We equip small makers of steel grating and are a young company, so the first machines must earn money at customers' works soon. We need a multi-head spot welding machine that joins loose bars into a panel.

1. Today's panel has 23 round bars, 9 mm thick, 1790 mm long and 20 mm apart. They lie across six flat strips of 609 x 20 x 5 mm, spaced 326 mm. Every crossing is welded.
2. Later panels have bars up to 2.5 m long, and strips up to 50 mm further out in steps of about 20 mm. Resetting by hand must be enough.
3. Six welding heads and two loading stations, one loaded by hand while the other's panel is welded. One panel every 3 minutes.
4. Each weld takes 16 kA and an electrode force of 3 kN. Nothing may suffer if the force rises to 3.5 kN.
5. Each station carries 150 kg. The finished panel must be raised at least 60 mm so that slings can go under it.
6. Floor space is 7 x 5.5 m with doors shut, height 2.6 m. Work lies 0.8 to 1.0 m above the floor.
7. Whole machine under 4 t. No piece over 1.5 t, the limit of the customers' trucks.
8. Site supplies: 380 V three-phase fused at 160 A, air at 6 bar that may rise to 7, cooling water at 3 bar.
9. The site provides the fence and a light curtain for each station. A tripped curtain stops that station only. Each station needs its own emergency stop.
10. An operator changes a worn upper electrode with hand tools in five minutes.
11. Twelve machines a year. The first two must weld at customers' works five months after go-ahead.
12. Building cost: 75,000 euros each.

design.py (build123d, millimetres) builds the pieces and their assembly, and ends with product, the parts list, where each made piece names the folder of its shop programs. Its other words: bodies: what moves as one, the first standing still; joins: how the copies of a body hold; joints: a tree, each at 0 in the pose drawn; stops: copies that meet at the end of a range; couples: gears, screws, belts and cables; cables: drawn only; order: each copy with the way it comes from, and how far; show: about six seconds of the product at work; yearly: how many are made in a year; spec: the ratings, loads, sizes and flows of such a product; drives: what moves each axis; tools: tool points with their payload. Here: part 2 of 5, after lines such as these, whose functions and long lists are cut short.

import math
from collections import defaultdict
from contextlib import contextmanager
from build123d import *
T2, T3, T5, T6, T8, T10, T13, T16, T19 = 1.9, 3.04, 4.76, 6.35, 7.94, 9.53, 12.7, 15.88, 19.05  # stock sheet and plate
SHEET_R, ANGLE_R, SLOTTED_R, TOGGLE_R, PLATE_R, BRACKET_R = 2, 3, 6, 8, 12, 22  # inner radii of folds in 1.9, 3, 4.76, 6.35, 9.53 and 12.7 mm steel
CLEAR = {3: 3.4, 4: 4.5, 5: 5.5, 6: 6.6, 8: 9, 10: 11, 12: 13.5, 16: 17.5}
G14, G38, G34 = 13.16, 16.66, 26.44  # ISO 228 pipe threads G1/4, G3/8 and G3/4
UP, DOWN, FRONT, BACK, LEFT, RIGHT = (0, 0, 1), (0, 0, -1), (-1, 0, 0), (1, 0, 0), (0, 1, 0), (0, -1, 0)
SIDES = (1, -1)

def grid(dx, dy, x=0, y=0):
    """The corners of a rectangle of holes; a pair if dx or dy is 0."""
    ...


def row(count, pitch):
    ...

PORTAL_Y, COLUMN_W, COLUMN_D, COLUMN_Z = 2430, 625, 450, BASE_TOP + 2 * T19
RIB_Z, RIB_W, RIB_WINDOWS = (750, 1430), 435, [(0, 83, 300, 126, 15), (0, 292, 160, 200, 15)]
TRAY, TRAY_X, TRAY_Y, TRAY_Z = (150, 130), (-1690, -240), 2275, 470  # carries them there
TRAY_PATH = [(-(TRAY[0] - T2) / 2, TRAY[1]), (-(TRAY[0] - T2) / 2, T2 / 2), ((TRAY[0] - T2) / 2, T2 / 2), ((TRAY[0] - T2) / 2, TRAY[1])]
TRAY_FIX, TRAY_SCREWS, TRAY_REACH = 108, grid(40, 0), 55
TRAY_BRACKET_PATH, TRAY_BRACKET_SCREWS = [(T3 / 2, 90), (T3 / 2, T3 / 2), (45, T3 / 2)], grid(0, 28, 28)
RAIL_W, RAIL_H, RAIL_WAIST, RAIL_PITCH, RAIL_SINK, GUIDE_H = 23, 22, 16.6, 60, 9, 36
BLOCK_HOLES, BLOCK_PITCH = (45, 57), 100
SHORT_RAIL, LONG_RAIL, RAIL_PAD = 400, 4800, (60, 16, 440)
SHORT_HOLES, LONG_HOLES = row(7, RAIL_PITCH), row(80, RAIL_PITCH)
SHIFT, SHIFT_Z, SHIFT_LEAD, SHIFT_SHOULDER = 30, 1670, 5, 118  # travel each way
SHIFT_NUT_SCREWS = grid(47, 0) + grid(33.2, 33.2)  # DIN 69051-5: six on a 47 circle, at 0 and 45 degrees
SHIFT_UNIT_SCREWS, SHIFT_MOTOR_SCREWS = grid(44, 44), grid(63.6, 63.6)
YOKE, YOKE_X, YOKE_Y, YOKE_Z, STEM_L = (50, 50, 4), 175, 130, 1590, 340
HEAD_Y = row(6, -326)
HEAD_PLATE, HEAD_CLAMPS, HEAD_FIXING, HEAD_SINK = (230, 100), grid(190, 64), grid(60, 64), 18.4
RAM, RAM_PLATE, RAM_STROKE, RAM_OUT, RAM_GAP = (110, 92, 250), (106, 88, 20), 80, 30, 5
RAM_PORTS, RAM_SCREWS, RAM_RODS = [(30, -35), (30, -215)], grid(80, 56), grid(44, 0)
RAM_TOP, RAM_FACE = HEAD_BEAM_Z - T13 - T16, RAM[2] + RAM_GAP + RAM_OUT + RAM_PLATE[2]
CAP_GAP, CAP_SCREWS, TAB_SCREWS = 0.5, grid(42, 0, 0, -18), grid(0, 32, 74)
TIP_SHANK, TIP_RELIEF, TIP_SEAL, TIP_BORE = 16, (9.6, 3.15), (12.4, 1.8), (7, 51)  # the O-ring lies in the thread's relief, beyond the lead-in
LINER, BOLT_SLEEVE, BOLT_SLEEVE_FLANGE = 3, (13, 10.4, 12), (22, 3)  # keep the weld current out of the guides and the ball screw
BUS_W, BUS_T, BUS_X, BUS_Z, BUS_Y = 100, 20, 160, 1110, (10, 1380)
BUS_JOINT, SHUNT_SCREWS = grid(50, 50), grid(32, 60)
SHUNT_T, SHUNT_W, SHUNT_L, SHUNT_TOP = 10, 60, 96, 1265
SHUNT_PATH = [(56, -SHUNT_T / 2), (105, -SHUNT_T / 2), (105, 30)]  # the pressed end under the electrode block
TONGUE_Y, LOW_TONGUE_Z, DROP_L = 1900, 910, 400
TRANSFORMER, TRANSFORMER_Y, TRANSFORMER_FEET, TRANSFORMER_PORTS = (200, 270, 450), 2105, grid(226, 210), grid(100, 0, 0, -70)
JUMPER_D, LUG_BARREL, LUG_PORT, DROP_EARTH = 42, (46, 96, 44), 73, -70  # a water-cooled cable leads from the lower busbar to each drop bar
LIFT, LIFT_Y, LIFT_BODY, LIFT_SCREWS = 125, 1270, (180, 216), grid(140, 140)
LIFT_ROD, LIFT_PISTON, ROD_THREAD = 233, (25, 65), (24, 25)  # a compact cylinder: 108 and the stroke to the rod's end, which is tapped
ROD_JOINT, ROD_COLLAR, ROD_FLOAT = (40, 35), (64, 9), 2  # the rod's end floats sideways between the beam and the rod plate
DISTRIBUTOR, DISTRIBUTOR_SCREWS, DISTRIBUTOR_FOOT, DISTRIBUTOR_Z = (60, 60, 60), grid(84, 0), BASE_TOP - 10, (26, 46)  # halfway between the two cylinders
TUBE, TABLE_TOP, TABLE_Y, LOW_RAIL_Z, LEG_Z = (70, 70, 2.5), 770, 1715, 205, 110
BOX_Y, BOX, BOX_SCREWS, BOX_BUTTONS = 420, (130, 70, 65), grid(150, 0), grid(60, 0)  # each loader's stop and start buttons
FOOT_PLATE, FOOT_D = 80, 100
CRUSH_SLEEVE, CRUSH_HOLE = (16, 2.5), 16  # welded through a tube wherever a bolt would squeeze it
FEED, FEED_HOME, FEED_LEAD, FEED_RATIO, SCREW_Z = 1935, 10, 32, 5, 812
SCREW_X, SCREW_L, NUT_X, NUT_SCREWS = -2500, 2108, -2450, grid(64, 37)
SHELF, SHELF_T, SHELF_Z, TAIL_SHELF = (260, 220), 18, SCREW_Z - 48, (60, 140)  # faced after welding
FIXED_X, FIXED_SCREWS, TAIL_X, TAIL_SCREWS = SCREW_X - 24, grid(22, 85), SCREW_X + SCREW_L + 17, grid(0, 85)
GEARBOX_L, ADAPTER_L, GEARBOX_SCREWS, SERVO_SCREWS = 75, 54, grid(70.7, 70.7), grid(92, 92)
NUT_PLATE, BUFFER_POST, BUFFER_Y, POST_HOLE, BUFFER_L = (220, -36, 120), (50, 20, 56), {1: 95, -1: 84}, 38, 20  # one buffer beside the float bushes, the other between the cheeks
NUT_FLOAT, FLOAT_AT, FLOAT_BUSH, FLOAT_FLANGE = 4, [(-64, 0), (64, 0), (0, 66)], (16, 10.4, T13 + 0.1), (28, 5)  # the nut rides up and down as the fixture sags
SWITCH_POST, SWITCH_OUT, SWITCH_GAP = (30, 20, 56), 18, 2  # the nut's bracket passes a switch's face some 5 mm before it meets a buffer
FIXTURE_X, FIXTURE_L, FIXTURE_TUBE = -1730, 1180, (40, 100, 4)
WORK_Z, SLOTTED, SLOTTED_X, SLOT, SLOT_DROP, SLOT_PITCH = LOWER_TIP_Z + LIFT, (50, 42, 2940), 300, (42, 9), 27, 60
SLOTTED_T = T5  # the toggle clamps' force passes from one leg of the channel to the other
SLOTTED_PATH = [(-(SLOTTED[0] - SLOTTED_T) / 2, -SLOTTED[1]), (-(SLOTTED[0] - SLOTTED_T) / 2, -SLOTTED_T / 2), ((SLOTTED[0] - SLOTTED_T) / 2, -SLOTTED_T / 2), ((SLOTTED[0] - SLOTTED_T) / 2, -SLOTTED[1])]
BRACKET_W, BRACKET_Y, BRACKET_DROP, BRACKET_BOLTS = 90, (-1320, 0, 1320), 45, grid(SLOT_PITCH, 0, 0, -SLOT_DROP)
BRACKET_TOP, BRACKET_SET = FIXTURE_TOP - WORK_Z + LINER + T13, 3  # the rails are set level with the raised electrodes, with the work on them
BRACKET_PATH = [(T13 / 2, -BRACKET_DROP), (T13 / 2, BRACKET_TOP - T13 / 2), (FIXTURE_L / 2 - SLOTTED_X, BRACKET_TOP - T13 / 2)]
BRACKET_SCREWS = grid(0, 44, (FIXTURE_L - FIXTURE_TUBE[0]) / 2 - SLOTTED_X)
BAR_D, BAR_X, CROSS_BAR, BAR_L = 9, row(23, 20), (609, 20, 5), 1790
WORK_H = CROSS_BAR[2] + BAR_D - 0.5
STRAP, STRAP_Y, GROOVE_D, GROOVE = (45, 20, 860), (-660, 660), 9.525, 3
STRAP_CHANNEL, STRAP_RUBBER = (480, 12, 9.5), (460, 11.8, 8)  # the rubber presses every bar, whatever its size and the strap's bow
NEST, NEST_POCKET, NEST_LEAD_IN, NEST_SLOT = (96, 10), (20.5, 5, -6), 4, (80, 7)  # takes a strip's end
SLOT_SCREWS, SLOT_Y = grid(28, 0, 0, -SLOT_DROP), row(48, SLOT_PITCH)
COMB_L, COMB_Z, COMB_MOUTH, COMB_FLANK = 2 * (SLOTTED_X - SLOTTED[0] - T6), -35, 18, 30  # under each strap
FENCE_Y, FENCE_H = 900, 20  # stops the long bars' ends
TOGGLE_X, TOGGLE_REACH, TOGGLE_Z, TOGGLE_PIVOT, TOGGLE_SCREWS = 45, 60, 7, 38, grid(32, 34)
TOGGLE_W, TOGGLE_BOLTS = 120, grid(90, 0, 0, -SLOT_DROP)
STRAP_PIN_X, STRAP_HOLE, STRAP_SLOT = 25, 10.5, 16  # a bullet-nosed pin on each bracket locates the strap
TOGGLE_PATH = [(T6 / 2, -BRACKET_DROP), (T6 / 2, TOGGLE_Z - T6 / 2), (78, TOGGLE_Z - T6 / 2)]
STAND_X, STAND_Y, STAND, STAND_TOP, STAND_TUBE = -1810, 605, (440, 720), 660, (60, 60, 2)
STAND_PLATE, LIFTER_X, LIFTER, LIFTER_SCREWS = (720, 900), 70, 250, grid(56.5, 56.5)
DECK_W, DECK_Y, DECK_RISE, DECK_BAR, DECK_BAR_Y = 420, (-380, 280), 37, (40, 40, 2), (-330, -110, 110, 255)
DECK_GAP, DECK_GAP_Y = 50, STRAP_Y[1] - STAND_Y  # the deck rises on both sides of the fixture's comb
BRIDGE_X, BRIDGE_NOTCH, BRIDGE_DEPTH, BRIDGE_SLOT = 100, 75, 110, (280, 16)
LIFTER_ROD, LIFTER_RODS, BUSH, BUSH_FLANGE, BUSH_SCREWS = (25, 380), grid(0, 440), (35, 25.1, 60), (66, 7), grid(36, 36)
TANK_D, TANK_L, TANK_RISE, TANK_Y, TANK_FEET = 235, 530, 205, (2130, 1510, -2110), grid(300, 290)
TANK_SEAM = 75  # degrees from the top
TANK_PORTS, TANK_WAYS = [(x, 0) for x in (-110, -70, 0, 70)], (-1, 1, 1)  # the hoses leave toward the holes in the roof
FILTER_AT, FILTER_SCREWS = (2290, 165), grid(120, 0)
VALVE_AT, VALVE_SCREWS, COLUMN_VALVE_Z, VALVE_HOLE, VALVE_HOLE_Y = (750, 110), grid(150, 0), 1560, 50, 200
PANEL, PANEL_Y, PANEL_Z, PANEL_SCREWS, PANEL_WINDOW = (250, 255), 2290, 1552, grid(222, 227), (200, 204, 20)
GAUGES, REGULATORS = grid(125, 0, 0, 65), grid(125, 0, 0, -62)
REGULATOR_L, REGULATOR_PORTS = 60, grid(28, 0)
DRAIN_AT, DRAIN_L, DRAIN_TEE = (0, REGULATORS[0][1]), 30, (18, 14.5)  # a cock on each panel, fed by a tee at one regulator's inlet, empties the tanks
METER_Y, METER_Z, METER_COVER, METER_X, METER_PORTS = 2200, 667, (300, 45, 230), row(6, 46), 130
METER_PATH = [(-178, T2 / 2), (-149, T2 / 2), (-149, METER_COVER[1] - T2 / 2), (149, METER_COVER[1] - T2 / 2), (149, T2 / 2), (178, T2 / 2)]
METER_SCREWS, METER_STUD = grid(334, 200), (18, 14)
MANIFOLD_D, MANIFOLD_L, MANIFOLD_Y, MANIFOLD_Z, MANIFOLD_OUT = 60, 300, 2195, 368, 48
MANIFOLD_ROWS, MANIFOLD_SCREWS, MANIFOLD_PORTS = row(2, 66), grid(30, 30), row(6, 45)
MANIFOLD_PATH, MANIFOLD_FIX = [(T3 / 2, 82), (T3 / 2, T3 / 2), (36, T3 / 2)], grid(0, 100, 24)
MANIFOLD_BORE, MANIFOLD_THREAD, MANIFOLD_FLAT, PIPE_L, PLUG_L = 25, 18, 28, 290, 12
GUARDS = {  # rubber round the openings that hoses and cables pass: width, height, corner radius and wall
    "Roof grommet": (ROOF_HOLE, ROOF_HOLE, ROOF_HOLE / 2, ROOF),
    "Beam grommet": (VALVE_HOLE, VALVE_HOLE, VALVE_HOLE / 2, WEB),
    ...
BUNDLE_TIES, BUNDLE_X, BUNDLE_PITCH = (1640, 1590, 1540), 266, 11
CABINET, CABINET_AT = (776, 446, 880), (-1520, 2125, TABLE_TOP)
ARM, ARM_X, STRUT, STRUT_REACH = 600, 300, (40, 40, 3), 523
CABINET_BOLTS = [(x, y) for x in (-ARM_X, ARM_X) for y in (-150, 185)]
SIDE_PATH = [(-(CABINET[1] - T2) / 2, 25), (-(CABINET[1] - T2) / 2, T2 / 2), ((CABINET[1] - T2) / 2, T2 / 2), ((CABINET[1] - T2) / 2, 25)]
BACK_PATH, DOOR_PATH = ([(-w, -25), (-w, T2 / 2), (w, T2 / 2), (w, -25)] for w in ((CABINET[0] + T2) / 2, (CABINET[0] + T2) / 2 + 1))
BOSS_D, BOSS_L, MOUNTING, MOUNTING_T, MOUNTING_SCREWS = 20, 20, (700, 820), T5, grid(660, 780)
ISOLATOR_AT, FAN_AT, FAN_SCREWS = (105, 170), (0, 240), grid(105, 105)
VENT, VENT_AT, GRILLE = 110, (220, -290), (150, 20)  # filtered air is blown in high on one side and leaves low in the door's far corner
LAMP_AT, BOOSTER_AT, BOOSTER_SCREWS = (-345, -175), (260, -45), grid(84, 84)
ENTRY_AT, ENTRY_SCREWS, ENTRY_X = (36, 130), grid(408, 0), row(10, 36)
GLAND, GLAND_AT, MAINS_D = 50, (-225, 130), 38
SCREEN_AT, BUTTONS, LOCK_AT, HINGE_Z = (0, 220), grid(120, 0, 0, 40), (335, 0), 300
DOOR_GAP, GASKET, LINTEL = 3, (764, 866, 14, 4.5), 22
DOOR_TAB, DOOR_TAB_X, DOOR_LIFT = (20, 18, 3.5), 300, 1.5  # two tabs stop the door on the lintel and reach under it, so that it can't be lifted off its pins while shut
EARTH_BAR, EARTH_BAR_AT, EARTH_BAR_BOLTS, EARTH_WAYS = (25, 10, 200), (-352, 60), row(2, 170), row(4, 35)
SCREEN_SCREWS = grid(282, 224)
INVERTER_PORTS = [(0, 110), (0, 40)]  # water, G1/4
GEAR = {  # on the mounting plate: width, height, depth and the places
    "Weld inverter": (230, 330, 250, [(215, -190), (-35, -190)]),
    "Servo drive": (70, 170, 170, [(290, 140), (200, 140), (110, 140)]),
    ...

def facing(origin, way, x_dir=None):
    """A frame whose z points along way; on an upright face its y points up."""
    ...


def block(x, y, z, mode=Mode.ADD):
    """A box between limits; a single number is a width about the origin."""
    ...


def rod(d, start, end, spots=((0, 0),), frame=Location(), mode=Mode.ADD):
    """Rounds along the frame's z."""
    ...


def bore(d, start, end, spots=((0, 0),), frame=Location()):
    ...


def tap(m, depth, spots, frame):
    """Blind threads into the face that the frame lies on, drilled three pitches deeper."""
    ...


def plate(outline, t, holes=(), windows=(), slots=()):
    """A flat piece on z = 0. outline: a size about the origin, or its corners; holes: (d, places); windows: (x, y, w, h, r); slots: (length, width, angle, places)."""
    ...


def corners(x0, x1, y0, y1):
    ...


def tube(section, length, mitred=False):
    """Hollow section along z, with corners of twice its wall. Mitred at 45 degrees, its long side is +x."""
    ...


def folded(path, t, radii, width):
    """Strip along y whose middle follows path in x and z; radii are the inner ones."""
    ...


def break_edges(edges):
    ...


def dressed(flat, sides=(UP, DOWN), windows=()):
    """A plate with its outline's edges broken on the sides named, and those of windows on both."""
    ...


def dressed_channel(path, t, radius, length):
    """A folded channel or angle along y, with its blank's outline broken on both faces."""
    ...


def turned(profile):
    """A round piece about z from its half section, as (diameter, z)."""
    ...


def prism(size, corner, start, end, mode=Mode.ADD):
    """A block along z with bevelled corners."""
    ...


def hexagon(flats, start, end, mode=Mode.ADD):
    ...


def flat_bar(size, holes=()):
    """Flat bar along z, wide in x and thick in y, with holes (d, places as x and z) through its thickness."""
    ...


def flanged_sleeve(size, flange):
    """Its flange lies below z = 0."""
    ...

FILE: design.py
def make_nut_plate():  # a fork over the nut's body
    half, (low, high), r = NUT_PLATE[0] / 2, NUT_PLATE[1:], 30 + NUT_FLOAT
    return plate([(-half, low), (-r, low), (-r, r - 14), (14 - r, r), (r - 14, r), (r, r - 14), (r, low), (half, low), (half, high), (-half, high)], T19, [(10, FLOAT_AT)])


def make_nut_carrier():  # its three slots take the thrust and the torque, and leave the height to the screw; it is faced to thickness, to slide under the bushes' flanges
    half, low = NUT_PLATE[0] / 2, NUT_PLATE[1]
    outline = [(-half, low), (half, low), (half, 20), (25, 92), (-25, 92), (-half, 20)]
    return plate(outline, T13, [(58.5, [(0, 0)]), (8, NUT_SCREWS)], slots=[(FLOAT_BUSH[0] + 2 * NUT_FLOAT, FLOAT_BUSH[0] + 0.3, 90, FLOAT_AT)])


def make_float_bush():
    return flanged_sleeve(FLOAT_BUSH, FLOAT_FLANGE)


def make_slotted_rail():
    with BuildPart() as piece:
        add(dressed_channel(SLOTTED_PATH, SLOTTED_T, SLOTTED_R, SLOTTED[2]))
        with BuildSketch(Plane.YZ):
            with Locations([(y, -SLOT_DROP) for y in SLOT_Y]):
                SlotOverall(*SLOT)
        extrude(amount=SLOTTED[0], both=True, mode=Mode.SUBTRACT)
    return piece.part


def make_rail_bracket():
    with BuildPart() as piece:
        add(folded(BRACKET_PATH, T13, BRACKET_R, BRACKET_W))
        with BuildSketch(Plane.YZ):
            with Locations(BRACKET_BOLTS):
                SlotCenterToCenter(2 * BRACKET_SET, CLEAR[8], rotation=90)
        extrude(amount=T13, mode=Mode.SUBTRACT)
        with BuildSketch():
            with Locations([(x - 85, y) for x, y in BRACKET_SCREWS]):
                SlotOverall(190, BOLT_SLEEVE[0] + 0.5)
        extrude(amount=BRACKET_TOP, mode=Mode.SUBTRACT)
    return piece.part


def make_bracket_liner():
    return plate((FIXTURE_TUBE[0], BRACKET_W + 10, 4), LINER, [(CLEAR[10], [(0, y) for _, y in BRACKET_SCREWS])])


def make_strip_nest():  # z = 0 lies on the rail's side, y = 0 is the rail's top
    (half, top), (wide, deep, floor) = (NEST[0] / 2, NEST[1]), NEST_POCKET
    side = [(wide / 2, floor), (wide / 2, top - NEST_LEAD_IN), (wide / 2 + NEST_LEAD_IN, top)]
    outline = [(-half, -SLOTTED[1]), (half, -SLOTTED[1]), (half, -14), (22, top), (-22, top), (-half, -14)]
    with BuildPart() as piece:
        add(plate(outline, T10, slots=[(*NEST_SLOT, 0, [(0, -SLOT_DROP)])]))
        with BuildSketch() as pocket:
            Polygon(*side, *[(-x, y) for x, y in side[::-1]], align=None)
            fillet(pocket.vertices().group_by(Axis.Y)[0], 3.2)
        extrude(amount=deep, dir=UP, mode=Mode.SUBTRACT)
    return piece.part


def make_slot_nut():  # lies inside a slotted rail
    return plate((46, 16, 2), T5, [(6, [(x, 0) for x, _ in SLOT_SCREWS])])


def make_lower_comb():  # each long bar rolls into a vee as it is laid
    flank = math.radians(COMB_FLANK)
    root = WORK_H - BAR_D / 2 * (1 + 1 / math.cos(flank))
    top = root + COMB_MOUTH / 2 * math.tan(flank)
    teeth = [p for x in BAR_X[::-1] for p in ((x + COMB_MOUTH / 2, top), (x, root), (x - COMB_MOUTH / 2, top))]
    return plate([(-COMB_L / 2, COMB_Z), (COMB_L / 2, COMB_Z), (COMB_L / 2, top), *teeth, (-COMB_L / 2, top)], T10)


def make_end_fence():
    return dressed(plate(corners(-COMB_L / 2, COMB_L / 2, COMB_Z, FENCE_H), T10))


def make_comb_foot():
    return plate(corners(-25, 25, -SLOTTED[1], -8), T6, [(CLEAR[6], SLOT_SCREWS)])


def make_toggle_bracket():  # takes the clamp on either side, and the strap's end on the other
    with BuildPart() as piece:
        add(folded(TOGGLE_PATH, T6, TOGGLE_R, TOGGLE_W))
        bore(CLEAR[8], 0, T6, TOGGLE_BOLTS, facing((0, 0, 0), BACK))
        for _, y in grid(0, TOGGLE_REACH):
            bore(5, TOGGLE_Z - T6, TOGGLE_Z, TOGGLE_SCREWS, Pos(TOGGLE_X, y, 0))
            bore(6, TOGGLE_Z - T6, TOGGLE_Z, [(STRAP_PIN_X, y)])
    return piece.part


def make_comb_strap():  # grooves upward; they keep the long bars in the lower comb
    with BuildPart() as piece:
        block(STRAP[2], STRAP[0], (-STRAP[1], 0))
        bore(GROOVE_D, -STRAP[0], STRAP[0], [(x, GROOVE_D / 2 - GROOVE) for x in BAR_X], facing((0, 0, 0), RIGHT))
        bore(STRAP_HOLE, -STRAP[1], 0, [(-SLOTTED_X - STRAP_PIN_X, 0)])
        with BuildSketch():
            with Locations((SLOTTED_X + STRAP_PIN_X, 0)):
                SlotOverall(STRAP_SLOT, STRAP_HOLE)
        extrude(amount=-STRAP[1], mode=Mode.SUBTRACT)
        with BuildSketch():
            SlotOverall(*STRAP_CHANNEL[:2])
        extrude(amount=-STRAP_CHANNEL[2], mode=Mode.SUBTRACT)
    return piece.part


# Panel lifter
def make_stand_leg():
    return tube(STAND_TUBE, STAND_TOP - LEG_Z)


def make_stand_long_tube():
    return tube(STAND_TUBE, STAND[1] - STAND_TUBE[0])


def make_stand_short_tube():
    return tube(STAND_TUBE, STAND[0] - STAND_TUBE[0])


def make_stand_plate():
    bushes = [(LIFTER_X, y) for _, y in LIFTER_RODS]
    holes = [(46, [(LIFTER_X, 0)]), (CLEAR[8], [(LIFTER_X + x, y) for x, y in LIFTER_SCREWS]), (BUSH[0] + 0.5, bushes), (5, [(u + x, v + y) for u, v in bushes for x, y in BUSH_SCREWS])]
    return dressed(plate((*STAND_PLATE, 10), T5, holes, slots=[(*BRIDGE_SLOT, 90, grid(2 * BRIDGE_X, 0, LIFTER_X))]))


def make_guide_bush():
    d, hole, length = BUSH
    with BuildPart() as piece:
        add(turned([(hole, -length), (d - 1, -length), (d, 0.5 - length), (d, 0), (BUSH_FLANGE[0], 0), (BUSH_FLANGE[0], BUSH_FLANGE[1]), (hole + 1, BUSH_FLANGE[1]), (hole, BUSH_FLANGE[1] - 0.5)]))
        bore(CLEAR[5], 0, BUSH_FLANGE[1], BUSH_SCREWS)
    return piece.part


def make_lifter_deck():
    return dressed(plate(corners(-DECK_W / 2, DECK_W / 2, DECK_Y[0], DECK_GAP_Y - DECK_GAP / 2), T5, [(CLEAR[16], [(0, 0)]), (CLEAR[10], LIFTER_RODS[:1])]))


def make_deck_wing():
    return dressed(plate(corners(-DECK_W / 2, DECK_W / 2, DECK_GAP_Y + DECK_GAP / 2, DECK_Y[1]), T5, [(CLEAR[10], LIFTER_RODS[1:])]))


def make_deck_bridge():  # joins deck and wing below the comb
    side = [(DECK_GAP / 2, -BRIDGE_NOTCH), (DECK_GAP / 2, 0), (200, 0), (200, -22), (80, -22), (60, -BRIDGE_DEPTH)]
    return plate([*side, *[(-x, y) for x, y in side[::-1]]][::-1], T6)


def make_deck_bar():
    return tube(DECK_BAR, DECK_W - 20)


# Air and water
def make_gauge_panel():
    return plate((*PANEL, 4), T3, [(CLEAR[6], PANEL_SCREWS), (53, GAUGES), (43, REGULATORS), (22.5, [DRAIN_AT])])


def make_meter_cover():
    with BuildPart() as piece:
        add(dressed_channel(METER_PATH, T2, SHEET_R, METER_COVER[2]))
        bore(CLEAR[6], 0, T2, METER_SCREWS)
        bore(METER_STUD[0] + 0.5, METER_COVER[1] - T2, METER_COVER[1], [p for x in METER_X for p in grid(0, METER_PORTS, x)])
    return piece.part


def make_manifold():  # G3/4 at both ends; six G1/4 branches seal on the flat
    half = MANIFOLD_L / 2
    with BuildPart() as piece:
        add(turned([(MANIFOLD_BORE, -half), (MANIFOLD_D - 3, -half), (MANIFOLD_D, 1.5 - half), (MANIFOLD_D, half - 1.5), (MANIFOLD_D - 3, half), (MANIFOLD_BORE, half)]))
        block(MANIFOLD_D, (MANIFOLD_FLAT, MANIFOLD_D), MANIFOLD_L, Mode.SUBTRACT)
        for end in SIDES:
            bore(G34, end * half, end * (half - MANIFOLD_THREAD))
            tap(6, 12, MANIFOLD_SCREWS, facing((0, 0, end * half), (0, 0, end)))
        bore(G14, 0, MANIFOLD_D, [(0, z) for z in MANIFOLD_PORTS], facing((0, 0, 0), LEFT))
    return piece.part


def make_manifold_bracket():
    with BuildPart() as piece:
        add(folded(MANIFOLD_PATH, T3, ANGLE_R, 136))
        bore(CLEAR[6], 0, T3, MANIFOLD_FIX)
        bore(28, 0, T3, [(y, MANIFOLD_OUT) for y in MANIFOLD_ROWS], facing((0, 0, 0), BACK))
        bore(CLEAR[6], 0, T3, [(y + u, MANIFOLD_OUT + v) for y in MANIFOLD_ROWS for u, v in MANIFOLD_SCREWS], facing((0, 0, 0), BACK))
    return piece.part


# Cabinet
def make_cabinet_arm():
    with BuildPart() as piece:
        add(tube(TUBE, ARM))
        break_edges(piece.edges().group_by(Axis.Z)[-1])  # the free end
        middle = TABLE_Y + (TUBE[0] + ARM) / 2 - CABINET_AT[1]
        bore(CRUSH_HOLE, -TUBE[0], TUBE[0], [(0, y - middle) for _, y in CABINET_BOLTS[:2]], facing((0, 0, 0), RIGHT))
    return piece.part


def make_cabinet_strut():
    return tube(STRUT, STRUT_REACH * math.sqrt(2) - STRUT[0], mitred=True)


def make_tray_hanger():  # closes the end of a cabinet arm
    return plate(corners(-TUBE[0] / 2, TUBE[0] / 2, TRAY_Z + TRAY_FIX - 20, TABLE_TOP - 4), T5, [(6, [(x, TRAY_Z + TRAY_FIX) for x, _ in TRAY_SCREWS])])


TRAY_HELD = (CABINET_AT[0] + ARM_X, -COLUMN_D / 2 - TRAY_REACH)


def make_cable_tray():
    with BuildPart() as piece:
        add(dressed_channel(TRAY_PATH, T2, SHEET_R, TRAY_X[1] - TRAY_X[0]))
        bore(CLEAR[6], -TRAY[0], TRAY[0], [(sum(TRAY_X) / 2 - at + x, TRAY_FIX) for at in TRAY_HELD for x, _ in TRAY_SCREWS], facing((0, 0, 0), BACK))
    return piece.part


def make_tray_bracket():
    with BuildPart() as piece:
        add(folded(TRAY_BRACKET_PATH, T3, ANGLE_R, 50))
        bore(CLEAR[6], 0, T3, TRAY_BRACKET_SCREWS)
        bore(CLEAR[6], 0, T3, [(0, TRAY_REACH + x) for x, _ in TRAY_SCREWS], facing((0, 0, 0), BACK))
    return piece.part


def make_cabinet_floor():
    earth, entry = [(EARTH_BAR_AT[0], EARTH_BAR_AT[1] + y) for y in EARTH_BAR_BOLTS], [(ENTRY_AT[0] + x, ENTRY_AT[1]) for x, _ in ENTRY_SCREWS]
    return dressed(plate((*CABINET[:2], 4), T3, [(CLEAR[10], CABINET_BOLTS), (CLEAR[8], earth), (CLEAR[5], entry), (GLAND + 0.5, [GLAND_AT])], [(*ENTRY_AT, 378, 50, 8)]), [DOWN])


def make_earth_bar():
    return flat_bar(EARTH_BAR, [(CLEAR[8], [(0, z) for z in EARTH_BAR_BOLTS]), (8, [(0, z) for z in EARTH_WAYS])])


def make_door_lintel():  # above and below the opening, for the gasket
    return plate((CABINET[0] - 2 * SIDE_PATH[0][1], LINTEL), T2)


def make_door_tab():  # x = 0 is the door's inner face, y = 0 the lintel's lower edge
    reach, drop, lip = DOOR_TAB
    return plate([(0, -drop), (reach, -drop), (reach, -DOOR_LIFT), (DOOR_GAP, -DOOR_LIFT), (DOOR_GAP, lip), (0, lip)], T3)


def make_cabinet_roof():
    return dressed(plate((*CABINET[:2], 4), T3, [(22.5, [LAMP_AT]), (CLEAR[6], [(x + BOOSTER_AT[0], y + BOOSTER_AT[1]) for x, y in BOOSTER_SCREWS])]), [UP])


def cabinet_side(holes):
    with BuildPart() as piece:
        add(folded(SIDE_PATH, T2, SHEET_R, CABINET[2] - 2 * T3))
        for d, spots in holes:
            bore(d, 0, T2, spots)
    return piece.part


def make_switch_side():
    return cabinet_side([(22.5, [ISOLATOR_AT])])


def make_fan_side():
    return cabinet_side([(CLEAR[4], [(x + FAN_AT[0], y + FAN_AT[1]) for x, y in FAN_SCREWS]), (VENT, [FAN_AT])])


def make_cabinet_back():
    return folded(BACK_PATH, T2, SHEET_R, CABINET[2])


def make_cabinet_door():
    with BuildPart() as piece:
        add(dressed_channel(DOOR_PATH, T2, SHEET_R, CABINET[2]))
        block((SCREEN_AT[0] - 130, SCREEN_AT[0] + 130), (SCREEN_AT[1] - 101, SCREEN_AT[1] + 101), (0, T2), Mode.SUBTRACT)
        bore(22.5, 0, T2, [*BUTTONS, LOCK_AT])
        bore(CLEAR[4], 0, T2, SCREEN_SCREWS, Pos(*SCREEN_AT))
        bore(VENT, 0, T2, [VENT_AT])
        bore(CLEAR[4], 0, T2, FAN_SCREWS, Pos(*VENT_AT))
    return piece.part


def make_plate_boss():
    return turned([(8, 0), (BOSS_D, 0), (BOSS_D, BOSS_L - 0.5), (BOSS_D - 1, BOSS_L), (8, BOSS_L)])


def gear_screws(name):
    w, h = GEAR[name][:2]
    return grid(w - 40 if w > 150 else 0, h + 18)


def make_mounting_plate():
    fixings = [(x + u, y + v) for name in GEAR for u, v in GEAR[name][3] for x, y in gear_screws(name)]
    return plate((*MOUNTING, 5), MOUNTING_T, [(CLEAR[8], MOUNTING_SCREWS), (5, fixings)])


# Bought: fasteners
HEADS = {4: (7, 3), 5: (8.5, 4), 6: (10, 5), 8: (13, 6), 10: (16, 8), 12: (18, 10)}
HEXES = {4: (7, 2.8, 3.2), 5: (8, 3.5, 4.7), 6: (10, 4, 5.2), 8: (13, 5.3, 6.8), 10: (16, 6.4, 8.4), 12: (18, 7.5, 10.8), 16: (24, 10, 14.8)}
WASHERS = {8: (8.4, 16, 1.6), 10: (10.5, 20, 2), 12: (13, 24, 2.5)}


def make_cap_screw(m, length):
    with BuildPart() as screw:
        rod(m, -length, 0)
        rod(HEADS[m][0], 0, m)
        hexagon(HEADS[m][1], 0.45 * m, m, Mode.SUBTRACT)
    return screw.part


def make_hex_bolt(m, length):
    with BuildPart() as bolt:
        rod(m, -length, 0)
        hexagon(HEXES[m][0], 0, HEXES[m][1])
    return bolt.part


def make_countersunk_screw():
    with BuildPart() as screw:
        add(turned([(0, -30), (8, -30), (8, -4.96), (17.92, 0), (0, 0)]))
        hexagon(5, -3.5, 0, Mode.SUBTRACT)
    return screw.part


def make_nut(m):
    with BuildPart() as nut:
        hexagon(HEXES[m][0], 0, HEXES[m][2])
        bore(m, 0, HEXES[m][2])
    return nut.part


def thin_nut(m, flats, thick):
    with BuildPart() as nut:
        hexagon(flats, 0, thick)
        bore(m, 0, thick)
    return nut.part


def ring(inner, outer, start, end):
    return turned([(inner, start), (outer, start), (outer, end), (inner, end)])


def make_washer(m):
    return ring(*WASHERS[m][:2], 0, WASHERS[m][2])


def make_levelling_foot():
    with BuildPart() as foot:
        add(turned([(0, 0), (FOOT_D, 0), (FOOT_D, 8), (FOOT_D - 16, 16), (34, 25), (16, 34), (16, 150), (0, 150)]))
        hexagon(24, 42, 54)
    return foot.part


# Bought: guides and drives
def rail_section(length, play):
    w, n, h = RAIL_W / 2 + play, RAIL_WAIST / 2 + play, RAIL_H
    half = [(w, -play), (w, 10), (n, 13), (n, 15), (w, 17.5), (w, h + play)]
    with BuildPart() as bar:
        with BuildSketch(Plane.YZ):
            Polygon(*half, *[(-y, z) for y, z in half[::-1]], align=None)
        extrude(amount=length / 2, both=True)
    return bar.part


def profile_rail(length, holes):
    with BuildPart() as rail:
        add(rail_section(length, 0))
        bore(7, 0, RAIL_H, [(x, 0) for x in holes])
        bore(11, RAIL_H - RAIL_SINK, RAIL_H, [(x, 0) for x in holes])
    return rail.part


def make_short_rail():
    return profile_rail(SHORT_RAIL, SHORT_HOLES)


def make_long_rail():
    return profile_rail(LONG_RAIL, LONG_HOLES)

def make_guide_block():
    with BuildPart() as carriage:
        block(58, 47, (5.5, GUIDE_H))
        block(58, 70, (GUIDE_H - 14, GUIDE_H))
        block(84, 45.6, (5.5, GUIDE_H - 1.5))
        add(rail_section(84, 0.15), mode=Mode.SUBTRACT)
        bore(8, GUIDE_H - 14, GUIDE_H, grid(*BLOCK_HOLES))
    return carriage.part


def make_feed_screw():  # ball thread at its major diameter; z = 0 is the fixed bearing's shoulder
    return turned([(0, -95), (19, -95), (20, -94.5), (20, -65), (25, -65), (25, 0), (32, 0), (32, SCREW_L), (20, SCREW_L), (20, SCREW_L + 26), (18, SCREW_L + 27), (0, SCREW_L + 27)])


def ball_nut(screw, body, flange, flats, thick, length, hole, spots):
    with BuildPart() as nut:
        rod(flange, -thick, 0)
        block(flange, flats, (-thick, 0), Mode.INTERSECT)
        rod(body, 0, length)
        bore(screw + 0.4, -thick, length)
        bore(hole, -thick, 0, spots)
    return nut.part


def make_feed_nut():
    return ball_nut(32, 58, 92, 68, 15, 56, 9, NUT_SCREWS)


def make_shift_screw():  # z points from the bearing's shoulder toward the nut
    return turned([(0, -58), (11, -58), (12, -57.5), (12, -42), (15, -42), (15, 0), (20, 0), (20, 189), (18, 190), (0, 190)])


def make_shift_nut():
    return ball_nut(20, 36, 58, 44, 10, 41, 6.6, SHIFT_NUT_SCREWS)


def inner_ring(hole, start, end, grow=0):
    middle, d = (start + end) / 2, hole + 10 + 2 * grow
    inner = 0 if grow else hole
    return turned([(inner, start), (d, start), (d, middle - 4 - grow), (d + 8, middle - 4 - grow), (d + 8, middle + 4 + grow), (d, middle + 4 + grow), (d, end), (inner, end)])


FIXED_FLANK, TAIL_FLANK = 16, 8


def pillow(hole, length, flank, top, spots, reach):
    with BuildPart() as housing:
        block(106, (SHELF_Z - SCREW_Z, flank), length)
        block(2 * top, (0, top), length)
        add(inner_ring(hole, -reach, reach, 0.05), mode=Mode.SUBTRACT)
        bore(11, -60, 60, [(y, x) for x, y in spots], facing((0, 0, 0), LEFT))
    return housing.part


def make_fixed_bearing_block():
    return pillow(25, 42, FIXED_FLANK, 32, FIXED_SCREWS, 24)


def make_fixed_bearing_ring():
    return inner_ring(25, -24, 24)


def make_floating_bearing_block():  # low enough for both fixtures to pass over it
    return pillow(20, 30, TAIL_FLANK, 23, TAIL_SCREWS, 17)


def make_floating_bearing_ring():
    return inner_ring(20, -17, 17)


def make_shift_bearing_flange():
    seat = SHIFT_SHOULDER - (YOKE_X - YOKE[0] / 2 - T13)
    with BuildPart() as housing:
        prism((58, 58), 3, seat, seat + 15)
        rod(39.96, -32, seat)
        add(inner_ring(15, -34, 0, 0.05), mode=Mode.SUBTRACT)
        bore(6.6, seat, seat + 15, SHIFT_UNIT_SCREWS)
    return housing.part


def make_shift_bearing_ring():
    return inner_ring(15, -34, 0)


def lock_nut(m, flats, length):
    with BuildPart() as nut:
        prism((flats, flats), flats / 7, 0, length)
        bore(m, 0, length)
    return nut.part


def make_feed_lock_nut():
    return lock_nut(25, 35, 15)


def make_shift_lock_nut():
    return lock_nut(15, 22, 7)


# Clamping hubs: the screw's size, and the frames of its seats
FEED_HUBS = 6, [facing((18.5, 8, z), LEFT) for z in (14, 96)]
SHIFT_HUBS = 4, [facing((14.5, 4, z), LEFT) for z in (7, 34)]
INPUT_HUBS = 5, [facing((16.5, 6, 18 - GEARBOX_L - ADAPTER_L), LEFT)]


def slit_hubs(hubs, spans):
    m, seats = hubs
    for seat, span in zip(seats, spans):
        block((0, 40), 1.6, span, Mode.SUBTRACT)
        bore(HEADS[m][0] + 0.6, 0, 30, frame=seat)
        bore(CLEAR[m], 0, -seat.position.Y, frame=seat)
        bore(m, 0, -40, frame=seat)


def coupling(d, length, first, second, hubs):
    """Two clamping hubs and the bellows between them."""
    hub, middle = round(length / 3), length / 2
    with BuildPart() as piece:
        add(turned([(first, 0), (d, 0), (d, hub), (d - 10, hub), (d - 10, length - hub), (d, length - hub), (d, length), (second, length), (second, middle - 6), (first, middle - 6)]))
        slit_hubs(hubs, ((0, middle - 1), (middle + 1, length)))
    return piece.part


def make_feed_coupling():
    return coupling(55, 110, 20, 22, FEED_HUBS)


def make_shift_coupling():
    return coupling(40, 44, 12, 19, SHIFT_HUBS)


def make_gearbox_housing():  # z = 0 is the output face
    with BuildPart() as housing:
        prism((90, 90), 3, -GEARBOX_L, 0)
        rod(79.96, 0, 10)
        bore(22.1, -30, 10)
        bore(60.1, -GEARBOX_L, -30)
        bore(72, -GEARBOX_L, 8 - GEARBOX_L)
        bore(8, -18, 0, GEARBOX_SCREWS)
    return housing.part


def make_gearbox_adapter():
    back = -GEARBOX_L - ADAPTER_L
    with BuildPart() as adapter:
        prism((112, 112), 4, back, -GEARBOX_L)
        add(ring(60.2, 72, -GEARBOX_L, 8 - GEARBOX_L))
        bore(32.1, back, -GEARBOX_L)
        bore(95, back, back + 6)
        bore(54, back, back + 28)
        bore(12, 0, 60, frame=INPUT_HUBS[1][0])  # for the key
        bore(8, back, back + 20, SERVO_SCREWS)
    return adapter.part


def make_gearbox_output():
    return turned([(0, 0.1 - GEARBOX_L), (60, 0.1 - GEARBOX_L), (60, -30.1), (22, -30.1), (22, 69), (20, 70), (0, 70)])


def make_gearbox_input():
    back = 10 - GEARBOX_L - ADAPTER_L
    with BuildPart() as sleeve:
        add(turned([(19, back), (50, back), (50, back + 16), (32, back + 16), (32, -GEARBOX_L - 0.5), (19, -GEARBOX_L - 0.5)]))
        slit_hubs(INPUT_HUBS, [(back, back + 38)])
    return sleeve.part


def servo(size, length, pilot, hole, spots):
    """Stator, flange, encoder cap and the two sockets; z = 0 is the flange's face."""
    with BuildPart() as motor:
        prism((size, size), 4, -12, 0)
        prism((size, size), 0.3 * size, -length, -12)
        rod(0.78 * size, -length - 45, -length)
        rod(pilot - 0.04, 0, 4)
        bore(19.1, -20, 4)
        bore(size / 2 + 1, 15 - length, -20)
        bore(hole, -12, 0, spots)
        rod(26, 0.3 * size, size / 2 + 18, [(0, 22 - length), (0, -length - 24)], facing((0, 0, 0), RIGHT))
    return motor.part


def servo_rotor(size, length, shaft):
    return turned([(0, 15.1 - length), (size / 2, 15.1 - length), (size / 2, -20.1), (19, -20.1), (19, shaft - 1), (17, shaft), (0, shaft)])


def make_feed_motor():  # 110 mm servo flange: pilot 95, M8 on a 130 circle
    return servo(110, 125, 95, 9, SERVO_SCREWS)


def make_feed_rotor():
    return servo_rotor(110, 125, 45)


def make_shift_motor():
    return servo(80, 105, 70, 5.5, SHIFT_MOTOR_SCREWS)


def make_shift_rotor():
    return servo_rotor(80, 105, 34)


def make_buffer():
    return turned([(0, -16), (8, -16), (8, 0), (25, 0), (25, BUFFER_L - 4), (20, BUFFER_L), (0, BUFFER_L)])


def make_limit_switch():
    with BuildPart() as switch:
        rod(12, -SWITCH_POST[1] - 3, SWITCH_OUT)
        hexagon(17, 0, 4)
    return switch.part


# Bought: cylinders and fittings
def make_head_cylinder():  # hangs from z = 0
    w, d, length = RAM
    with BuildPart() as body:
        prism((w, d), 4, -length, 0)
        for s in SIDES:
            for y in (-14, 14):
                block((s * w / 2, s * (w / 2 - 6)), (y - 3, y + 3), (-length, -length + 130), Mode.SUBTRACT)  # sensor slots
            for x in (-38, -16, 6):
                block((x - 5, x + 5), (s * d / 2, s * (d / 2 - 4)), (-length, -25), Mode.SUBTRACT)
        bore(20.1, -length, -100, RAM_RODS)
        bore(80, -70, -70 - RAM_STROKE - 30)
        bore(8, -18, 0, HEAD_FIXING)
        bore(G14, d / 2, d / 2 - 11, RAM_PORTS, facing((0, 0, 0), RIGHT))
    return body.part


def make_head_piston():  # piston, twin rods and their plate
    top = -RAM_FACE + RAM_PLATE[2]
    with BuildPart() as piston:
        prism(RAM_PLATE[:2], 4, -RAM_FACE, top)
        rod(20, top, -100 - RAM_OUT, RAM_RODS)
        rod(79.9, -70 - RAM_OUT, -100 - RAM_OUT)
        bore(8, -RAM_FACE, -RAM_FACE + 18, RAM_SCREWS)
    return piston.part


LIFT_PORTS, LIFTER_PORTS = [(0, 34), (0, LIFT_BODY[1] - 18)], [(0, -20), (0, -LIFTER - 101)]
LIFTER_PISTON = (-75 - LIFTER, -45 - LIFTER)


def make_lift_cylinder():
    side, length = LIFT_BODY
    with BuildPart() as body:
        prism((side, side), 6, 0, 20)
        prism((side, side), 56, 20, length - 36)
        prism((side, side), 55, length - 36, length)
        bore(160, LIFT_PISTON[0], LIFT_PISTON[1] + LIFT)
        bore(40.1, LIFT_PISTON[0], length)
        bore(CLEAR[12], 0, 20, LIFT_SCREWS)
        bore(G38, side / 2, side / 2 - 9.5, LIFT_PORTS, facing((0, 0, 0), RIGHT))
    return body.part


def make_lift_piston():
    (m, length), (low, high) = ROD_THREAD, LIFT_PISTON
    return turned([(0, low), (159.9, low), (159.9, high), (40, high), (40, LIFT_ROD), (m, LIFT_ROD), (m, LIFT_ROD - length - 5), (0, LIFT_ROD - length - 5)])


def make_rod_joint():  # z = 0 bears on the rod's end
    (m, length), (d, high), (collar, thick) = ROD_THREAD, ROD_JOINT, ROD_COLLAR
    with BuildPart() as piece:
        add(turned([(0, -length), (m, -length), (m, 0), (d, 0), (d, high - thick), (collar, high - thick), (collar, high), (0, high)]))
        hexagon(14, high - 12, high, Mode.SUBTRACT)
    return piece.part


def make_air_distributor():  # two galleries, each with an inlet toward +x and an outlet to either side
    w, d, h = DISTRIBUTOR
    with BuildPart() as piece:
        block(w + 44, 30, (0, 4))
        block(w, d, (0, h))
        bore(12, -d, d, [(0, z) for z in DISTRIBUTOR_Z], facing((0, 0, 0), RIGHT))
        bore(12, 0, w, [(0, z) for z in DISTRIBUTOR_Z], facing((0, 0, 0), BACK))
        bore(CLEAR[6], 0, 4, DISTRIBUTOR_SCREWS)
    return piece.part


def make_lifter_cylinder():  # ISO 15552: M8 on a 56.5 square, rod M16 x 1.5, ports G3/8; z = 0 is its front face
    length = LIFTER + 121
    with BuildPart() as body:
        prism((75, 75), 4, -38, 0)
        prism((72, 72), 12, 38 - length, -38)
        prism((75, 75), 4, -length, 38 - length)
        rod(45, 0, 20)
        bore(63, -45, -75 - LIFTER)
        bore(20.1, -45, 20)
        bore(8, -18, 0, LIFTER_SCREWS)
        bore(G38, 37.5, 26.5, LIFTER_PORTS, facing((0, 0, 0), BACK))
    return body.part


def make_lifter_piston():
    low, high = LIFTER_PISTON
    return turned([(0, low), (62.9, low), (62.9, high), (20, high), (20, DECK_RISE), (16, DECK_RISE), (16, DECK_RISE + 32), (0, DECK_RISE + 32)])


def make_guide_rod():
    d, length = LIFTER_ROD
    return turned([(0, -length), (d - 2, -length), (d, 1 - length), (d, 0), (10, 0), (10, -25), (0, -25)])


ELBOW, UNION_L, HOSE_D = (28, 0, 19), 22, 10  # where the hose leaves an elbow, along its x, and a union
WIDE_HOSE_D, LONG_CIRCUIT = 12, 5  # hose of 9 bore for the water circuit through both inverters and the left transformer
ELBOWS = {"Elbow": (G14, HOSE_D), "Tank elbow": (G14, WIDE_HOSE_D), "Lift elbow": (G38, 12), "Lifter elbow": (G38, 8)}  # thread and hose
UNIONS = {"Hose union": HOSE_D, "Wide union": WIDE_HOSE_D}


def make_elbow(name):
    port, hose = ELBOWS[name]
    with BuildPart() as elbow:
        rod(port, -9, 0)
        hexagon(17 if port == G14 else 21, 0, 6)
        rod(16, 6, 12)
        block((-9.5, ELBOW[0]), 19, (9.5, 28.5))
        bore(8, -9, ELBOW[2])
        bore(hose, -6, ELBOW[0], [(0, ELBOW[2])], facing((0, 0, 0), BACK))
    return elbow.part


def make_hose_union(name):
    with BuildPart() as union:
        rod(G14, -9, 0)
        hexagon(17, 0, 7)
        rod(18, 7, UNION_L)
        bore(8, -9, 8)
        bore(UNIONS[name], 8, UNION_L)
    return union.part


def o_ring(hole, cord):
    with BuildPart() as seal:
        Torus((hole + cord) / 2, cord / 2)
    return seal.part


def make_holder_seal():
    return o_ring(17, 2)


def make_tip_seal():
    return o_ring(9, TIP_SEAL[1])


def make_guard(name):
    """A U section round an opening whose wall reaches from z = 0 down."""
    w, h, r, wall = GUARDS[name]
    with BuildPart() as guard:
        for grow, start, end, mode in ((0, -wall, 0, Mode.ADD), (5, 0, 2, Mode.ADD), (5, -wall - 2, -wall, Mode.ADD), (-2, -wall - 2, 2, Mode.SUBTRACT)):
            with BuildSketch(Plane.XY.offset(start)) as section:
                if w == 2 * r:
                    Circle(r + grow)
                else:
                    RectangleRounded(w + 2 * grow, h + 2 * grow, r + grow)
            extrude(section.sketch, amount=end - start, mode=mode)
    return guard.part


def make_cable_tie():  # drawn tight round six hoses and three leads
    w, h = 2 * BUNDLE_PITCH + 6.6, 2 * BUNDLE_PITCH + 9.6
    with BuildPart() as tie:
        with BuildSketch():
            RectangleRounded(w + 4, h + 4, 7)
            RectangleRounded(w, h, 5, mode=Mode.SUBTRACT)
        extrude(amount=3.8, both=True)
        block((w / 2, w / 2 + 8), 11, 11)
    return tie.part


def make_shunt_heel():
    with BuildPart() as end:
        add(folded(SHUNT_PATH, SHUNT_T, 10, SHUNT_W))
        bore(CLEAR[8], 0, -SHUNT_T, TAB_SCREWS)
    return end.part


def make_shunt_foot():
    return plate((SHUNT_W, SHUNT_L), SHUNT_T, [(CLEAR[8], SHUNT_SCREWS)])


def make_transformer():  # the secondary's two tongues point toward -y
    w, d, h = TRANSFORMER
    with BuildPart() as case:
        block(250, d, (0, 12))
        prism((w, d), 15, 12, h)
        block(120, (20, 120), (h, h + 45))  # primary terminals
        bore(CLEAR[10], 0, 12, TRANSFORMER_FEET)
        rod(22, h, h + 25, TRANSFORMER_PORTS)  # water
        bore(G14, h + 14, h + 25, TRANSFORMER_PORTS)
    return case.part


def make_transformer_secondary():
    reach = TONGUE_Y - TRANSFORMER_Y
    with BuildPart() as copper:
        block(60, (-TRANSFORMER[1] / 2 - 12, -TRANSFORMER[1] / 2), (LOW_TONGUE_Z - 60 - RIB_Z[0], BUS_Z + 60 - RIB_Z[0]))
        for z in (BUS_Z - RIB_Z[0], LOW_TONGUE_Z - RIB_Z[0]):
            block(BUS_T, (reach - BUS_W / 2, -TRANSFORMER[1] / 2), (z - BUS_W / 2, z + BUS_W / 2))
            bore(CLEAR[12], -BUS_T, BUS_T, BUS_JOINT, facing((0, reach, z), BACK))
    return copper.part


def make_jumper_lug():  # the end of a water-cooled welding cable, which leaves toward +y; the water runs through its strands
    w, end, h = LUG_BARREL
    with BuildPart() as lug:
        block(40, (-38, 50), (0, 16))
        block(w, (50, end), (0, h))
        bore(CLEAR[12], 0, 16, grid(0, 40))
        bore(G14, h - 11, h, [(0, LUG_PORT)])
        bore(9, h / 2, h, [(0, LUG_PORT)])
        bore(12, LUG_PORT - 8, end, [(0, h / 2)], facing((0, 0, 0), LEFT))
    return lug.part


def make_air_tank():  # lies along x on two saddles
    r, straight = TANK_D / 2, TANK_L / 2 - 75
    axis = facing((0, 0, TANK_RISE), BACK)
    with BuildPart() as tank:
        with BuildSketch(Plane.XY.offset(TANK_RISE)):
            Rectangle(2 * straight, 2 * r)
            with Locations((straight, 0), (-straight, 0)):
                Ellipse(75, r)
            split(bisect_by=Plane.XZ)
        revolve(axis=Axis((0, 0, TANK_RISE), BACK))
        for x in (TANK_FEET[0][0], TANK_FEET[-1][0]):
            rod(TANK_D + 4, math.copysign(straight - 4, x), math.copysign(straight + 4, x), frame=axis)  # girth seams
            block((x - 20, x + 20), 320, (0, 6))
            for s in SIDES:
                block((x - 20, x + 20), (s * 92, s * 98), (0, TANK_RISE - 55))
        rod(8, -straight, straight, [(0, r - 2.5)], axis * Rot(0, 0, TANK_SEAM))  # long seam
        rod(26, TANK_RISE - r - 10, TANK_RISE - r + 10, TANK_PORTS)
        bore(TANK_D - 6, -straight, straight, frame=axis)
        bore(G14, TANK_RISE - r - 10, TANK_RISE - r + 12, TANK_PORTS)
        bore(CLEAR[10], 0, 6, TANK_FEET)
    return tank.part


def make_safety_valve():
    with BuildPart() as valve:
        rod(G14, -9, 0)
        hexagon(19, 0, 10)
        rod(18, 10, 42)
        rod(8, 42, 52)
    return valve.part


def make_filter_unit():  # shut-off valve, filter, regulator and lubricator on one bracket; z points out of the wall
    with BuildPart() as unit:
        block(170, (-50, 14), (0, 4))
        block(290, (-62, -18), (4, 76))
        for x in (-100, 0, 100):
            rod(58, 60, 165 if x else 130, [(x, 42)], facing((0, 0, 0), RIGHT))
            rod(20, 0, 18, [(x, 42)], facing((0, 0, 0), RIGHT))
        rod(6, -160, -145, [(-25, 41)], facing((0, 0, 0), BACK))
        bore(CLEAR[6], 0, 4, FILTER_SCREWS)
    return unit.part


def make_filter_cap():
    with BuildPart() as cap:
        rod(48, 18, -32, [(0, 42)], facing((0, 0, 0), RIGHT))
        bore(20, 0, 18, [(0, 42)], facing((0, 0, 0), RIGHT))
    return cap.part


def make_air_cock():
    with BuildPart() as lever:
        block((-215, -145), (-30, -20), (32, 50))
        bore(6, -160, -145, [(-25, 41)], facing((0, 0, 0), BACK))
    return lever.part


def make_valve_bank(valves):  # an exhaust valve and three places for 5/3 valves, each with two coils; a spare place is blanked
    with BuildPart() as bank:
        block(170, 70, (0, 8))
        block(124, 70, (8, 30))
        for k, x in enumerate(row(4, 31)):
            block((x - 14, x + 14), (-45, 45), (30, 70 if k <= valves else 36))
            for low in (33, 53) * (k <= valves):
                block((x - 12, x + 12), (45, 95), (low, low + 16))
        bore(CLEAR[6], 0, 8, VALVE_SCREWS)
    return bank.part


def make_gauge():
    return turned([(0, -30), (52, -30), (52, 0), (66, 0), (66, 8), (62, 12), (54, 12), (54, 6), (0, 6)])


def make_gauge_dial():
    with BuildPart() as dial:
        rod(54, 6, 9)
        block(2, (-5, 22), (9, 10))
    return dial.part


def make_gauge_nut():
    return ring(52, 64, 0, 8)


def make_regulator():  # z = 0 bears on the back of the panel
    with BuildPart() as regulator:
        prism((56, 56), 6, -REGULATOR_L, 0)
        bore(G14, -REGULATOR_L, 11 - REGULATOR_L, REGULATOR_PORTS)
        add(turned([(0, 0), (42, 0), (42, 30), (40, 30), (41.5, 34), (39, 66), (34, 70), (0, 70)]))
    return regulator.part


def make_regulator_nut():
    return turned([(42, 0), (66, 0), (66, 12), (58, 18), (42, 18)])


def make_drain_tee():  # a hose union with a branch along its x
    side = facing((0, 0, DRAIN_TEE[1]), BACK)
    with BuildPart() as tee:
        rod(G14, -9, 0)
        hexagon(17, 0, 7)
        rod(18, 7, UNION_L)
        rod(14, 0, DRAIN_TEE[0], frame=side)
        bore(8, -9, 8)
        bore(HOSE_D, 8, UNION_L)
        bore(8, 0, DRAIN_TEE[0], frame=side)
    return tee.part


def make_drain_cock():  # z = 0 bears on the back of the panel; its silencer points down behind it
    with BuildPart() as cock:
        add(turned([(0, -DRAIN_L), (28, -DRAIN_L), (28, 0), (22, 0), (22, 12), (10, 12), (10, 16), (21, 16), (21, 34), (0, 34)]))
        rod(12, 0, 30, frame=facing((0, 0, -16), RIGHT))
        bore(8, -DRAIN_L, 14 - DRAIN_L)
    return cock.part


def make_flow_meter():  # clear block round the float's tube; its two studs pass through the cover
    with BuildPart() as meter:
        block(32, 176, (0, 26))
        rod(METER_STUD[0], -METER_STUD[1], 0, grid(0, METER_PORTS))
        bore(12, -METER_PORTS / 2 - 6, METER_PORTS / 2 + 6, [(0, 13)], facing((0, 0, 0), RIGHT))
        bore(8, -METER_STUD[1], 10, grid(0, METER_PORTS))
        bore(G14, -METER_STUD[1], 11 - METER_STUD[1], grid(0, METER_PORTS))
        rod(6, 26, 44, [(0, -METER_PORTS / 2)])
    return meter.part


def make_meter_tube():
    with BuildPart() as glass:
        rod(12, 6 - METER_PORTS / 2, METER_PORTS / 2 - 6, [(0, 13)], facing((0, 0, 0), RIGHT))
        bore(8, -METER_PORTS, METER_PORTS, [(0, 13)], facing((0, 0, 0), RIGHT))
    return glass.part


def make_meter_knob():
    with BuildPart() as knob:
        rod(12, 26, 34, [(0, -METER_PORTS / 2)])
        rod(28, 34, 52, [(0, -METER_PORTS / 2)])
        bore(6, 26, 44, [(0, -METER_PORTS / 2)])
    return knob.part


def make_meter_nut():
    return thin_nut(METER_STUD[0], 24, 6)


def make_water_pipe():
    return ring(20, G34, -16, PIPE_L)


def make_water_cock():  # z = 0 is its mouth on the pipe
    with BuildPart() as cock:
        hexagon(34, 0, 16)
        rod(40, 16, 50)
        hexagon(34, 50, 66)
        rod(12, 0, 32, [(0, 33)], facing((0, 0, 0), FRONT))
        block((-36, -32), 14, (8, 58))
        bore(20, 0, 66)
        bore(G34, 0, 16)
    return cock.part


def make_manifold_plug():  # DIN 906 R3/4: its thread, drawn plain like all others, tapers 1:16, and binds and seals about flush
    with BuildPart() as plug:
        rod(G34, -PLUG_L, 0)
        hexagon(12, -7, 0, Mode.SUBTRACT)
    return plug.part


# Bought: toggle clamp; its arm points toward -y
def make_toggle_base():
    with BuildPart() as base:
        block(44, 50, (0, 4))
        for s in SIDES:
            block((s * 4.2, s * 7.2), 28, (4, 48))
        block(8.4, (-14, -6), (4, TOGGLE_PIVOT - 6))  # stops the arm when it is shut, and its tail when it is open
        rod(6, -7.2, 7.2, [(0, TOGGLE_PIVOT)], facing((0, 0, 0), BACK))
        bore(CLEAR[5], 0, 4, TOGGLE_SCREWS)
    return base.part


HANDLE = facing((0, 0, TOGGLE_PIVOT), (0, math.sin(math.radians(25)), math.cos(math.radians(25))), BACK)


def make_toggle_arm():
    pad = WORK_H - GROOVE + STRAP[1] - TOGGLE_Z
    with BuildPart() as arm:
        block(8, (-TOGGLE_REACH - 12, 18), (TOGGLE_PIVOT - 6, TOGGLE_PIVOT + 6))
        rod(7.6, pad, 62, [(0, -TOGGLE_REACH)])
        rod(18, pad, pad + 5, [(0, -TOGGLE_REACH)])
        rod(7.6, 0, 70, frame=HANDLE)
        bore(6.1, -5, 5, [(0, TOGGLE_PIVOT)], facing((0, 0, 0), BACK))
    return arm.part


def make_toggle_grip():
    with BuildPart() as grip:
        rod(17, 32, 82, frame=HANDLE)
        bore(7.6, 32, 70, frame=HANDLE)
    return grip.part


def make_strap_pin():
    return turned([(0, -6), (6, -6), (6, 0), (10, 0), (10, 12), (7, 19), (2.5, 23), (0, 23)])


def make_strap_rubber():
    with BuildPart() as strip:
        block(*STRAP_RUBBER[:2], (-STRAP_CHANNEL[2], STRAP_RUBBER[2] - STRAP_CHANNEL[2]))
    return strip.part


def make_work_panel():
    with BuildPart() as panel:
        for y in HEAD_Y:
            block(CROSS_BAR[0], (y - CROSS_BAR[1] / 2, y + CROSS_BAR[1] / 2), (0, CROSS_BAR[2]))
        rod(BAR_D, -BAR_L / 2, BAR_L / 2, [(x, WORK_H - BAR_D / 2) for x in BAR_X], facing((0, 0, 0), RIGHT))
    return panel.part


# Bought: the cabinet's gear
def make_gear(name):
    """A case with a fixing lug above and below, cooling ribs in its sides and a row of terminals."""
    w, h, d, _ = GEAR[name]
    with BuildPart() as case:
        block(w, h + 36, (0, 4))
        block(w, h, (4, d - 8))
        block(w - 10, (5 - h / 2, 25 - h / 2), (d - 8, d))
        for z in row(4, d / 8):
            for s in SIDES:
                block((s * w / 2, s * (w / 2 - 3)), h - 20, (d / 2 + z - 2, d / 2 + z + 2), Mode.SUBTRACT)
        bore(CLEAR[5], 0, 4, gear_screws(name))
        if name == "Weld inverter":
            bore(G14, d - 19, d - 8, INVERTER_PORTS)
    return case.part


def make_earth_stud():
    return turned([(0, 0), (20, 0), (20, 2), (8, 2), (8, 16), (0, 16)])


def ring_lug(barrel, length):
    """The wire leaves along its x."""
    with BuildPart() as tag:
        rod(16, 0, 1)
        block((0, 16), barrel, (0, 1))
        block((16, length), barrel, (0, barrel))
        bore(8.4, 0, 1)
    return tag.part


EARTH_TAG, EARTH_LUG = (7, 28), (11, 34)


def make_earth_tag():
    return ring_lug(*EARTH_TAG)


def make_earth_lug():
    return ring_lug(*EARTH_LUG)


def make_isolator():  # z = 0 bears on the inside of the wall
    with BuildPart() as switch:
        block(100, 110, (-110, 0))
        rod(22, 0, T2 + 8)
        rod(10, 0, T2 + 28)
    return switch.part


def make_isolator_plate():
    with BuildPart() as face:
        prism((88, 88), 4, 0, 8)
        bore(22, 0, 8)
    return face.part


def make_isolator_handle():
    with BuildPart() as handle:
        rod(64, 8, 20)
        block(18, 76, (20, 44))
        bore(10, 8, 28)
        bore(8, -9, 9, [(28, 33)], facing((0, 0, 0), BACK))  # for a padlock
    return handle.part


def make_lamp_pole():
    return turned([(0, -14), (22, -14), (22, 0), (44, 0), (44, 12), (24, 34), (18, 34), (18, 85), (46, 85), (62, 100), (62, 125), (52, 125), (52, 117), (0, 117)])


def make_lamp_lens():
    return turned([(0, -8), (52, -8), (52, 0), (62, 0), (62, 48), (58, 50), (52, 50), (52, 42), (0, 42)])


def make_lamp_cap():
    return turned([(0, -8), (52, -8), (52, 0), (58, 0), (54, 3), (0, 3)])


def make_panel_nut():
    return thin_nut(22, 28, 6)


def make_rod_nut():
    return thin_nut(16, 24, 8)


def make_gland_nut():
    return thin_nut(GLAND, 57, 6)


def make_air_booster():
    with BuildPart() as booster:
        prism((110, 110), 4, 0, 16)
        rod(88, 16, 172)
        rod(10, 16, 172, grid(0, 96) + grid(96, 0))
        prism((110, 110), 28, 172, 192)
        add(turned([(0, 192), (20, 192), (20, 245), (42, 245), (42, 320), (24, 320), (24, 335), (34, 335), (34, 355), (0, 355)]))
        bore(CLEAR[6], 0, 16, BOOSTER_SCREWS)
    return booster.part


def make_fan():
    with BuildPart() as fan:
        prism((120, 120), 3, 0, 38)
        bore(114, 0, 38)
        rod(46, 0, 38)
        block(116, 8, (34, 38))
        block(8, 116, (34, 38))
        bore(CLEAR[4], 0, 38, FAN_SCREWS)
    return fan.part


def make_vent_filter():  # louvres over a filter mat
    side, deep = GRILLE
    with BuildPart() as grille:
        prism((side, side), 4, 0, deep)
        bore(VENT, 0, deep - 8)
        for y in row(9, 10):
            block(88, (y - 3, y + 3), (0, deep), Mode.SUBTRACT)
        bore(CLEAR[4], 0, deep, FAN_SCREWS)
        bore(10, 4, deep, FAN_SCREWS)
    return grille.part


def make_door_gasket():
    w, h, wide, thick = GASKET
    return plate((w, h, wide), thick, windows=[(0, 0, w - 2 * wide, h - 2 * wide, 2)])


def make_cable_entry():
    return plate((438, 80, 6), 10, [(CLEAR[5], ENTRY_SCREWS), (30, [(x, 0) for x in ENTRY_X])])


def make_mains_gland():
    with BuildPart() as gland:
        rod(GLAND, -12, 0)
        hexagon(57, 0, 8)
        rod(56, 8, 42)
        bore(MAINS_D, -12, 42)
    return gland.part


def make_button_box():  # its gland lies under the stop button
    w, h, d = BOX
    gland = facing((BOX_BUTTONS[1][0], -h / 2, d / 2), RIGHT)
    with BuildPart() as case:
        block(w + 40, 40, (0, 4))
        prism((w, h), 4, 0, d)
        prism((w - 6, h - 6), 2, 4, d - 3, Mode.SUBTRACT)
        rod(30, d - 16, d, BOX_BUTTONS)
        bore(22, d - 16, d, BOX_BUTTONS)
        rod(18, 0, 14, frame=gland)
        bore(7, -3, 14, frame=gland)
        bore(CLEAR[5], 0, 4, BOX_SCREWS)
    return case.part


def make_touch_screen():
    with BuildPart() as screen:
        block(298, 240, (0, 6))
        block(224, 168, (5, 6), Mode.SUBTRACT)
        block(259, 201, (-45, 0))
        bore(CLEAR[4], 0, 6, SCREEN_SCREWS)
    return screen.part


def make_stop_button():
    return turned([(0, -50), (22, -50), (22, 0), (30, 0), (30, 14), (40, 18), (40, 28), (30, 34), (0, 34)])


def make_start_button():
    return turned([(0, -45), (22, -45), (22, 0), (30, 0), (30, 10), (24, 10), (24, 13), (0, 13)])
